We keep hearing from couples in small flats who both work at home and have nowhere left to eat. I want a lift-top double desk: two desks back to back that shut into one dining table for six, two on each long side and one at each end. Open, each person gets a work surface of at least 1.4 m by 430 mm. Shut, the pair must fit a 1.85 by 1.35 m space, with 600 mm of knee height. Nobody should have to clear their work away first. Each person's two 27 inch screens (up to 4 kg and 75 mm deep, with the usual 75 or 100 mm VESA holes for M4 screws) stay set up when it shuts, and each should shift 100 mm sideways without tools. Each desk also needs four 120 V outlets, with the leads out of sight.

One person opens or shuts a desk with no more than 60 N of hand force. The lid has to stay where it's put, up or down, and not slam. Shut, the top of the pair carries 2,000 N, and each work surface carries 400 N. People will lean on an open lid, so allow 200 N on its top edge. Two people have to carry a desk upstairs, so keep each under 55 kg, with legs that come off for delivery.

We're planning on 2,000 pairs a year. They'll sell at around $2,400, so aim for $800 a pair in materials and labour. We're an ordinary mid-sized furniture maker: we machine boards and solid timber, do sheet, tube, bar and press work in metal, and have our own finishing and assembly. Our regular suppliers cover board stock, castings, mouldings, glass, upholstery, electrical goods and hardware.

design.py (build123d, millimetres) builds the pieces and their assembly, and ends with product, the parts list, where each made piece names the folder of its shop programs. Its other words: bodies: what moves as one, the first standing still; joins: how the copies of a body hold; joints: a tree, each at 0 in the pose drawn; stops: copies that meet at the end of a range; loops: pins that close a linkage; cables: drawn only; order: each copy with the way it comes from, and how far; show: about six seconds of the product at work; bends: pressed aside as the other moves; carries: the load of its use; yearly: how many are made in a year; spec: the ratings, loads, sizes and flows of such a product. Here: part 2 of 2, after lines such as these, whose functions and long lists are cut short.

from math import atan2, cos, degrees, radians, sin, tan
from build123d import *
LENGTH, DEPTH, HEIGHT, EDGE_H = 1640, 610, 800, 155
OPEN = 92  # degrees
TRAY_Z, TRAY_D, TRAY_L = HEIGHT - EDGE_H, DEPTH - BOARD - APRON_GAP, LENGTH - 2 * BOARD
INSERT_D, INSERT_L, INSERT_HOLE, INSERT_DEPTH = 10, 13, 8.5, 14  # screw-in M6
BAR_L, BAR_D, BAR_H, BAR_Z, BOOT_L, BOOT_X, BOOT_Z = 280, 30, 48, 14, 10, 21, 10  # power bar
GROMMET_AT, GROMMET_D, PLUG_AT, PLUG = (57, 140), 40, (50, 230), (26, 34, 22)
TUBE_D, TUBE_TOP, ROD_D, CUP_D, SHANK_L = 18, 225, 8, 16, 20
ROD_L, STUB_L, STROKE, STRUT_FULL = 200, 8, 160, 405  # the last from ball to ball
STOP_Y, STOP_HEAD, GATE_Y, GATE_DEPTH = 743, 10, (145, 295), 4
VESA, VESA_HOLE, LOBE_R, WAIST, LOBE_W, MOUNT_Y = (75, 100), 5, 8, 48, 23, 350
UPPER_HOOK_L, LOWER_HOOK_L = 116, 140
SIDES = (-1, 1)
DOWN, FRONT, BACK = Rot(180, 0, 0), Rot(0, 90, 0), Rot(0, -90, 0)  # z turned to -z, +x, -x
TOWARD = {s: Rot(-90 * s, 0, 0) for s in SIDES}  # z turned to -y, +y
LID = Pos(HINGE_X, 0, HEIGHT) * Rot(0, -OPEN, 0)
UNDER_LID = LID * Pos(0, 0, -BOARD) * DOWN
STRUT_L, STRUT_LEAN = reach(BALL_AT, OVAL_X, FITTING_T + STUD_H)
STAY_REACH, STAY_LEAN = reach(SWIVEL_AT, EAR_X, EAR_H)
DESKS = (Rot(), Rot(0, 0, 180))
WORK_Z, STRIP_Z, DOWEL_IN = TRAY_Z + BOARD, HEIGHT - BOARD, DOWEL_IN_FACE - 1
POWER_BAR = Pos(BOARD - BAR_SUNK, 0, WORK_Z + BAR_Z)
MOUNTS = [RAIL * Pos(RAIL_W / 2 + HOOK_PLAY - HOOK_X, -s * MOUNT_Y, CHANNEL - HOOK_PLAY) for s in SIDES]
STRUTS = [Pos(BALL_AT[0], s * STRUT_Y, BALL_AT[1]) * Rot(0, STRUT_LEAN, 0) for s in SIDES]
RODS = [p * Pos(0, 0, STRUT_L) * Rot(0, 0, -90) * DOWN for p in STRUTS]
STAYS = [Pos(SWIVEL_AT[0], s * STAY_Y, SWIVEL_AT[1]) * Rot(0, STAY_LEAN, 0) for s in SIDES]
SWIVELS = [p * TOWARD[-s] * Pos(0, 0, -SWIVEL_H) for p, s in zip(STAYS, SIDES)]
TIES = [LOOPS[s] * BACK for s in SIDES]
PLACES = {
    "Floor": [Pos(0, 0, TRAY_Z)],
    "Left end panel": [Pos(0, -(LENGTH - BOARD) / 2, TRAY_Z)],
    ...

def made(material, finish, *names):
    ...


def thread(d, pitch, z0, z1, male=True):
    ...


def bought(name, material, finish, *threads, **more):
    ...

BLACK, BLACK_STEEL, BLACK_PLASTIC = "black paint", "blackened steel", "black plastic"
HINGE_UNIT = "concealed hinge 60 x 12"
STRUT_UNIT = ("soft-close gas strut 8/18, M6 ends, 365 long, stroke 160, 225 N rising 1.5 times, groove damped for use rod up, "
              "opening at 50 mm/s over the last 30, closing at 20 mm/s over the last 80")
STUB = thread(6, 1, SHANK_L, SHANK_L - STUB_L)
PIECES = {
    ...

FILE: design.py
    **made("ABS", BLACK_PLASTIC, "Cable cover"),
    "Hinge body": bought(HINGE_UNIT, "zinc", "nickel"),
    "Hinge leaf": bought(HINGE_UNIT, "zinc", "nickel"),
    "Strut tube": bought(STRUT_UNIT, "steel", BLACK, STUB, grams=170),
    "Strut rod": bought(STRUT_UNIT, "steel", "chrome", STUB, grams=80),

    "Ball joint": bought("gas strut ball socket 10 mm with clip, M6", "steel", "chrome", thread(6, 1, SHANK_L, SHANK_L - STUB_L - 2, male=False)),
    "Ball stud": bought("ball stud 10 mm, 18 high, rivet shank 8", "steel", "chrome", set=True),
    "Power bar": bought("power bar 120 V 15 A with breaker, 4 outlets and 3 USB ports", "ABS V0", BLACK_PLASTIC, grams=450),
    "Plug": bought("mains plug NEMA 5-15P, moulded on the power bar's cord", "PVC", BLACK_PLASTIC),
    "Grommet": bought("snap-in cable grommet 40", "PP", BLACK_PLASTIC),
    "Cord duct": bought("self-adhesive cable duct 16 x 12 with snap-on lid, 240 long", "PVC", BLACK_PLASTIC),
    "Glide": bought("levelling glide 20, M6", "PA6", BLACK_PLASTIC, thread(6, 1, 0, -15)),  # its stem is steel
    "Bumper": bought("push-in bumper 8 x 6", "silicone", "clear"),
    "Magnet": {"bought": "MAGNET 8x3"},
    "Dowel": bought("fluted dowel 8 x 30", "beech", "beech"),
    "Insert": bought("screw-in insert for wood M6 x 13", "steel", "zinc steel",
                     thread(6, 1, 3, INSERT_L, male=False), thread(INSERT_D, -2.5, 0, INSERT_L)),
    "Rivet nut": bought("countersunk rivet nut M6", "steel", "zinc steel", thread(6, 1, -5, -14, male=False)),
    "Rail spacer": bought("spacer 8 x 4.3 x 12", "steel", BLACK_STEEL),
    "End spacer": bought("spacer 12 x 6.4 x 12", "steel", BLACK_STEEL),
    "Buffer": bought("polyurethane buffer ring 12 x 6 x 4, 90 Shore A", "TPU", "grey rubber"),
    "Stay washer": {"bought": "ISO7089 M6"},
    "Stay nut": {"bought": "ISO7040 M6"},
    "Clip": {"bought": "DIN6799 8"},
    "Hinge screw": {"bought": "WOOD 3.5x30"},
    "Rail screw": {"bought": "WOOD 4x30", "finish": BLACK_STEEL},
    "Plate screw": {"bought": "WOOD 5x19", "finish": BLACK_STEEL},  # No. 10 x 3/4 inch
    "Bar screw": {"bought": "WOOD 4x16"},
    "Stop screw": {"bought": "ISO4762 M6x25", "finish": BLACK_STEEL},
    "Stay pin": bought("shoulder rivet 6 x 3, shank 5", "steel", "nickel", set=True),
    # The button screws come with a patch of thread lock
    "Leg bolt": {"bought": "ISO7380 M6x12", "finish": BLACK_STEEL},
    **{name: {"bought": "ISO7380 M6x16", "finish": BLACK_STEEL} for name in ("Plate bolt", "Anchor bolt", "Bracket screw")},
}
bodies, joins, joints, loops, stops, bends, order, cables = {"frame": []}, [], [], [], [], [], [], []

def describe_desk(k, desk):
    """Adds the bodies, joins, joints and order of assembly of desk k."""
    def of(name, *which):
        count = len(PLACES[name])
        return [f"{name}-{k * count + i + 1}" for i in which or range(count)]

    def one(name, i=0):
        return of(name, i)[0]

    def point(place):
        return list((desk * place).position)

    def way(place):
        return list((desk * place).z_axis.direction)

    def put(copies, place, travel=40, **more):
        """The copies come in along the place's z."""
        return {"put": copies, "from": way(place), "travel": travel, **more}

    def group(name, steps):
        return {"group": f"{name} {k + 1}", "steps": steps}

    def built(name):
        return [f"@{name} {k + 1}"]

    up, lid, floor, strip = Rot(), f"lid {k + 1}", one("Floor"), one("Top strip")
    walls, ends = of("Outer wall") + of("Inner wall"), of("Left end panel") + of("Right end panel")
    brackets = of("Left stay bracket") + of("Right stay bracket")
    dowels, along_y = of("Dowel"), way(TOWARD[1])
    low_dowels, high_dowels, end_dowels = dowels[:8], dowels[8:16], (dowels[16:22], dowels[22:28])
    apron_dowels, lipping_dowels, inserts = dowels[28:33], dowels[33:], of("Insert")
    floor_inserts, end_inserts, lid_inserts = inserts[:10], (inserts[10:13], inserts[13:16]), inserts[16:]

    # Base: MIG-welded loops and stretcher, bolted together.
    # The glides screw out 5 mm to level the desk; they stand screwed home and have no joint
    steps = []
    for i, s in enumerate(SIDES):
        foot, top, rear, front = [one(n, i) for n in ("Foot bar", "Top bar", "Rear post", "Front post")]
        foot_nuts, post_nuts = of("Rivet nut", 2 * i, 2 * i + 1), of("Rivet nut", 2 * i + 4, 2 * i + 5)
        joins.extend([bar, post, "weld"] for bar in (foot, top) for post in (rear, front))
        joins.extend([[n, foot, "crimp"] for n in foot_nuts] + [[n, rear, "crimp"] for n in post_nuts])
        joins.append([one("Stretcher plate", i), one("Stretcher"), "weld"])
        steps.append(group(f"loop {'AB'[i]}", [
            {"put": [foot]}, put([rear, front], up), put([top], up), put(foot_nuts, DOWN), put(post_nuts, TIES[i]),
            put(of("Glide", 2 * i, 2 * i + 1), DOWN)]))
    steps.append(group("stretcher", [{"put": of("Stretcher")}, *[put(of("Stretcher plate", i), TOWARD[s]) for i, s in enumerate(SIDES)]]))

    # Tray: dowelled and glued
    joins.extend([w, other, "glue"] for w in walls for other in (floor, strip, *ends))
    joins.extend([e, other, "glue"] for e in ends for other in (floor, strip))
    for i in range(8):
        joins.extend([d[i], p, "glue"] for d, board in ((low_dowels, floor), (high_dowels, strip)) for p in (board, walls[i // 4]))
    for end, pins in zip(ends, end_dowels):
        joins.extend([d, p, "glue"] for d, board in zip(pins, [floor] * 4 + walls) for p in (end, board))
    for i in (0, 1):
        in_cover, in_wall = of("Magnet", i, i + 2)
        joins.extend([[in_cover, one("Cable cover"), "glue"], [in_wall, walls[1], "glue"], [in_cover, in_wall, "magnet"]])
    joins.extend([[one("Grommet"), floor, "snap"], [one("Plug"), floor, "rests"]])
    joins.extend([d, other, "glue"] for d, other in zip(of("Cord duct"), [floor] + 2 * of("Rear post", 1)))
    for i, s in enumerate(SIDES):
        joins.append([one("Bumper", i), ends[i], "press"])
        steps.append(group(f"end {'AB'[i]}", [{"put": [ends[i]]}, put(end_inserts[i], TOWARD[-s]), put(of("Bumper", i), up)]))
    steps.append(group("tray", [
        {"put": [floor]}, put(floor_inserts, DOWN), put(low_dowels + of("Grommet") + of("Plug"), up), put(walls, up),
        put(of("Magnet", 2, 3) + of("Power bar"), FRONT, 100), put(of("Bar screw"), FRONT),
        *[put(part, TOWARD[s]) for s, end, pins in zip(SIDES, "AB", end_dowels) for part in (pins, built(f"end {end}"))],
        put(high_dowels, up), put([strip], up)]))
    steps.append(group("cover", [{"put": of("Cable cover")}, put(of("Magnet", 0, 1), BACK)]))
    # The 2 m cord is stowed in the bay, and in use goes down through the grommet; it is drawn without its coils
    cables.append({"d": 8, "finish": "black rubber", "through": [
        ["frame", point(POWER_BAR * Pos(BOOT_X, BAR_L / 2 + BOOT_L, BOOT_Z)), along_y],
        ["frame", point(Pos(*PLUG_AT, WORK_Z + PLUG[2] / 2) * Pos(0, -PLUG[1] / 2, 0)), along_y]]})

    # Lid
    for board, pins in (("Apron", apron_dowels), ("Lipping", lipping_dowels)):
        joins.extend([[one(board), one("Lid"), "glue"]] + [[d, one(p), "glue"] for d in pins for p in ("Lid", board)])
    bodies[lid] = [*of("Lid"), *of("Lipping"), *of("Apron"), *dowels[28:], *lid_inserts, *of("Hinge leaf"), *of("Hinge screw")[8:],
                   *of("Rail"), *of("Rail spacer"), *of("End spacer"), *of("Rail screw"), *of("Stop screw"), *of("Stud plate"),
                   *of("Ball stud", 0, 1), *of("Plate screw"), *brackets, *of("Bracket screw"), *of("Stay pin")]
    # What holds the lid open is the struts' gas pressure, not a brake
    joints.append({"name": lid, "type": "hinge", "on": "frame", "moves": lid, "at": point(LID), "axis": along_y,
                   "range": [0, OPEN], "holds_by": [one("Strut tube"), one("Strut rod")]})
    bends.extend([b, one("Lid")] for b in of("Bumper"))
    stops.extend([{"joint": lid, "at": 0, "between": [one("Buffer"), one("Swivel")]},
                  {"joint": lid, "at": OPEN, "between": [one("Lid"), ends[0]]}])
    steps.append(group("top", [
        {"put": of("Lid")}, put(lipping_dowels, LID * BACK), put(of("Lipping"), LID * BACK),
        put(apron_dowels + lid_inserts, UNDER_LID), put(of("Apron"), UNDER_LID),
        put(of("Hinge body") + of("Hinge leaf"), LID * BACK), put(of("Hinge screw")[8:], LID * BACK),
        put(of("Rail spacer") + of("End spacer"), UNDER_LID), put(of("Rail"), UNDER_LID), put(of("Rail screw"), UNDER_LID)]))

    fitting = []
    for i, s in enumerate(SIDES):
        n, inward = 2 * k + i + 1, TOWARD[-s]
        tube, rod, swivel, stay, mount = [f"{name} {n}" for name in ("tube", "rod", "swivel", "stay", "mount")]
        hooks = of("Upper hook", i) + of("Lower hook", i)
        bodies.update({tube: of("Strut tube", i) + of("Ball joint", i), rod: of("Strut rod", i) + of("Ball joint", i + 2),
                       swivel: of("Swivel", i) + of("Clip", i),
                       stay: of("Stay rod", i) + of("Buffer", i) + of("Stay washer", i) + of("Stay nut", i),
                       mount: of("Monitor plate", i) + hooks + of("Friction pad", i)})

        lower_ball, upper_ball = point(STRUTS[i]), point(RODS[i])
        pivot, eye = point(STAYS[i]), point(STAYS[i] * Pos(0, 0, STAY_REACH))
        joints.extend([
            {"name": tube, "type": "hinge", "on": "frame", "moves": tube, "at": lower_ball, "axis": along_y},
            {"name": rod, "type": "slide", "on": tube, "moves": rod, "at": lower_ball, "axis": way(STRUTS[i]),
             "range": [STRUT_FULL - STROKE - STRUT_L, STRUT_FULL - STRUT_L]},
            {"name": stay, "type": "hinge", "on": lid, "moves": stay, "at": eye, "axis": along_y},
            {"name": swivel, "type": "hinge", "on": "frame", "moves": swivel, "at": pivot, "axis": along_y}])
        loops.extend([{"between": [rod, lid], "type": "ball", "at": upper_ball, "axis": along_y},
                      *[{"between": [stay, swivel], "type": "slot", "at": point(STAYS[i] * Pos(0, 0, z)), "axis": along_y,
                         "along": way(STAYS[i])} for z in (-4, 4)]])
        joins.extend([[one("Ball stud", i), one("Stud plate", i), "stake"], [one("Ball stud", i + 2), one("Anchor plate", i), "stake"],
                      [one("Stay pin", i), brackets[i], "stake"]])

        # The monitor plate slides from its neighbour's hook to the stop screw. Tabs locate its hooks, and a MIG fillet on the
        # back, between the tabs, holds each. Raising the plate off at a gate has no joint of its own
        joins.extend([[h, one("Monitor plate", i), "weld"] for h in hooks] + [[one("Friction pad", i), one("Monitor plate", i), "glue"]])
        joints.append({"name": mount, "type": "slide", "on": lid, "moves": mount, "at": point(MOUNTS[i]), "axis": way(TOWARD[s]),
                       "range": [LOWER_HOOK_L - 2 * MOUNT_Y, STOP_Y - STOP_HEAD / 2 - WAIST - MOUNT_Y],
                       "holds_by": [one("Friction pad", i), one("Rail")]})

        steps.append(group(f"mount {'AB'[i]}", [
            {"put": of("Monitor plate", i)}, put(hooks, UNDER_LID * DOWN), put(of("Friction pad", i), UNDER_LID * DOWN)]))
        steps.append(group(f"stud {'AB'[i]}", [{"put": of("Stud plate", i)}, put(of("Ball stud", i), UNDER_LID)]))
        steps.append(group(f"anchor {'AB'[i]}", [
            {"put": of("Anchor plate", i)}, put(of("Ball stud", i + 2), inward), put(of("Swivel", i), inward),
            put(of("Clip", i), SWIVELS[i] * BACK)]))
        steps.append(group(f"stay {'AB'[i]}", [
            {"put": of("Stay rod", i)}, put([brackets[i]], TOWARD[s]), put(of("Stay pin", i), inward),
            *[put(part, STAYS[i] * DOWN)
              for part in (built(f"anchor {'AB'[i]}"), of("Buffer", i), of("Stay washer", i), of("Stay nut", i))]]))
        steps.append(group(f"strut {'AB'[i]}", [
            {"put": of("Strut tube", i) + of("Strut rod", i)},
            put(of("Ball joint", i), STRUTS[i] * DOWN), put(of("Ball joint", i + 2), STRUTS[i])]))
        fitting += [
            put(built(f"mount {'AB'[i]}"), TOWARD[s], LENGTH / 2), put(of("Stop screw", i), UNDER_LID),
            put(built(f"stay {'AB'[i]}"), inward, 10), put(of("Anchor bolt")[3 * i:3 * i + 3], inward),
            put(built(f"stud {'AB'[i]}"), UNDER_LID),
            put(of("Plate screw", 2 * i, 2 * i + 1) + of("Bracket screw", 2 * i, 2 * i + 1), UNDER_LID),
            put(built(f"strut {'AB'[i]}"), inward, turn={"at": lower_ball, "axis": along_y, "angle": 10})]

    order.extend(steps)
    order.append(group("desk", [
        {"put": built("stretcher")},
        *[put(part, place) for i, s in enumerate(SIDES)
          for part, place in ((built(f"loop {'AB'[i]}"), TIES[i] * DOWN), (of("Plate bolt", 2 * i, 2 * i + 1), TIES[i]))],
        put(built("tray"), up), put(of("Leg bolt"), DOWN),
        put(of("Cord duct", 0), DOWN), put(of("Cord duct", 1), TIES[1]), put(of("Cord duct", 2), TIES[1]), put(built("cover"), FRONT),
        put(built("top"), FRONT, 600), put(of("Hinge screw")[:8], FRONT), *fitting]))


for number, place in enumerate(DESKS):
    describe_desk(number, place)
order += [{"put": ["@desk 1"]}, {"put": ["@desk 2"], "from": [-1, 0, 0], "travel": 100},
          {"put": ["Joining plate-1", "Joining plate-2"], "from": [0, 0, -1], "travel": 20},
          {"put": [f"Plate bolt-{n}" for n in (5, 6, 11, 12)], "from": [0, 0, -1], "travel": 20}]

product = {
    "name": "Lift-top double desk",
    "yearly": 2000,
    "pieces": PIECES, "bodies": bodies, "joins": joins, "joints": joints, "loops": loops, "stops": stops, "bends": bends,
    "cables": cables, "order": order,
    "show": [{"move": {"lid 1": OPEN, "lid 2": OPEN}, "seconds": 2},
             {"move": {"lid 1": 0}, "seconds": 1.5}, {"move": {"lid 2": 0}, "seconds": 1.2},
             {"move": {"mount 1": 250, "mount 2": 250}, "seconds": 0.8}, {"move": {"mount 1": 0, "mount 2": 0}, "seconds": 0.8}],
    # 400 N on each work face and 50 N on each plate. The shut top's 2000 N is laid on the ledges and end panels that bear the lids
    "carries": [{"on": ["Floor-1", "Floor-2"], "newtons": 800}, {"on": [f"Monitor plate-{n}" for n in (1, 2, 3, 4)], "newtons": 200},
                {"on": [f"{name}-{n}" for name in ("Inner wall", "Left end panel", "Right end panel") for n in (1, 2)], "newtons": 2000}],
    "spec": {"size": [2 * TRAY_D, LENGTH, 1315], "volts": 120, "loads": [{"joint": "lid 1", "newtons": 200}],
             "mates": [["Monitor plate-1", "VESA 100"], ["Monitor plate-1", "VESA 75"]]},
}
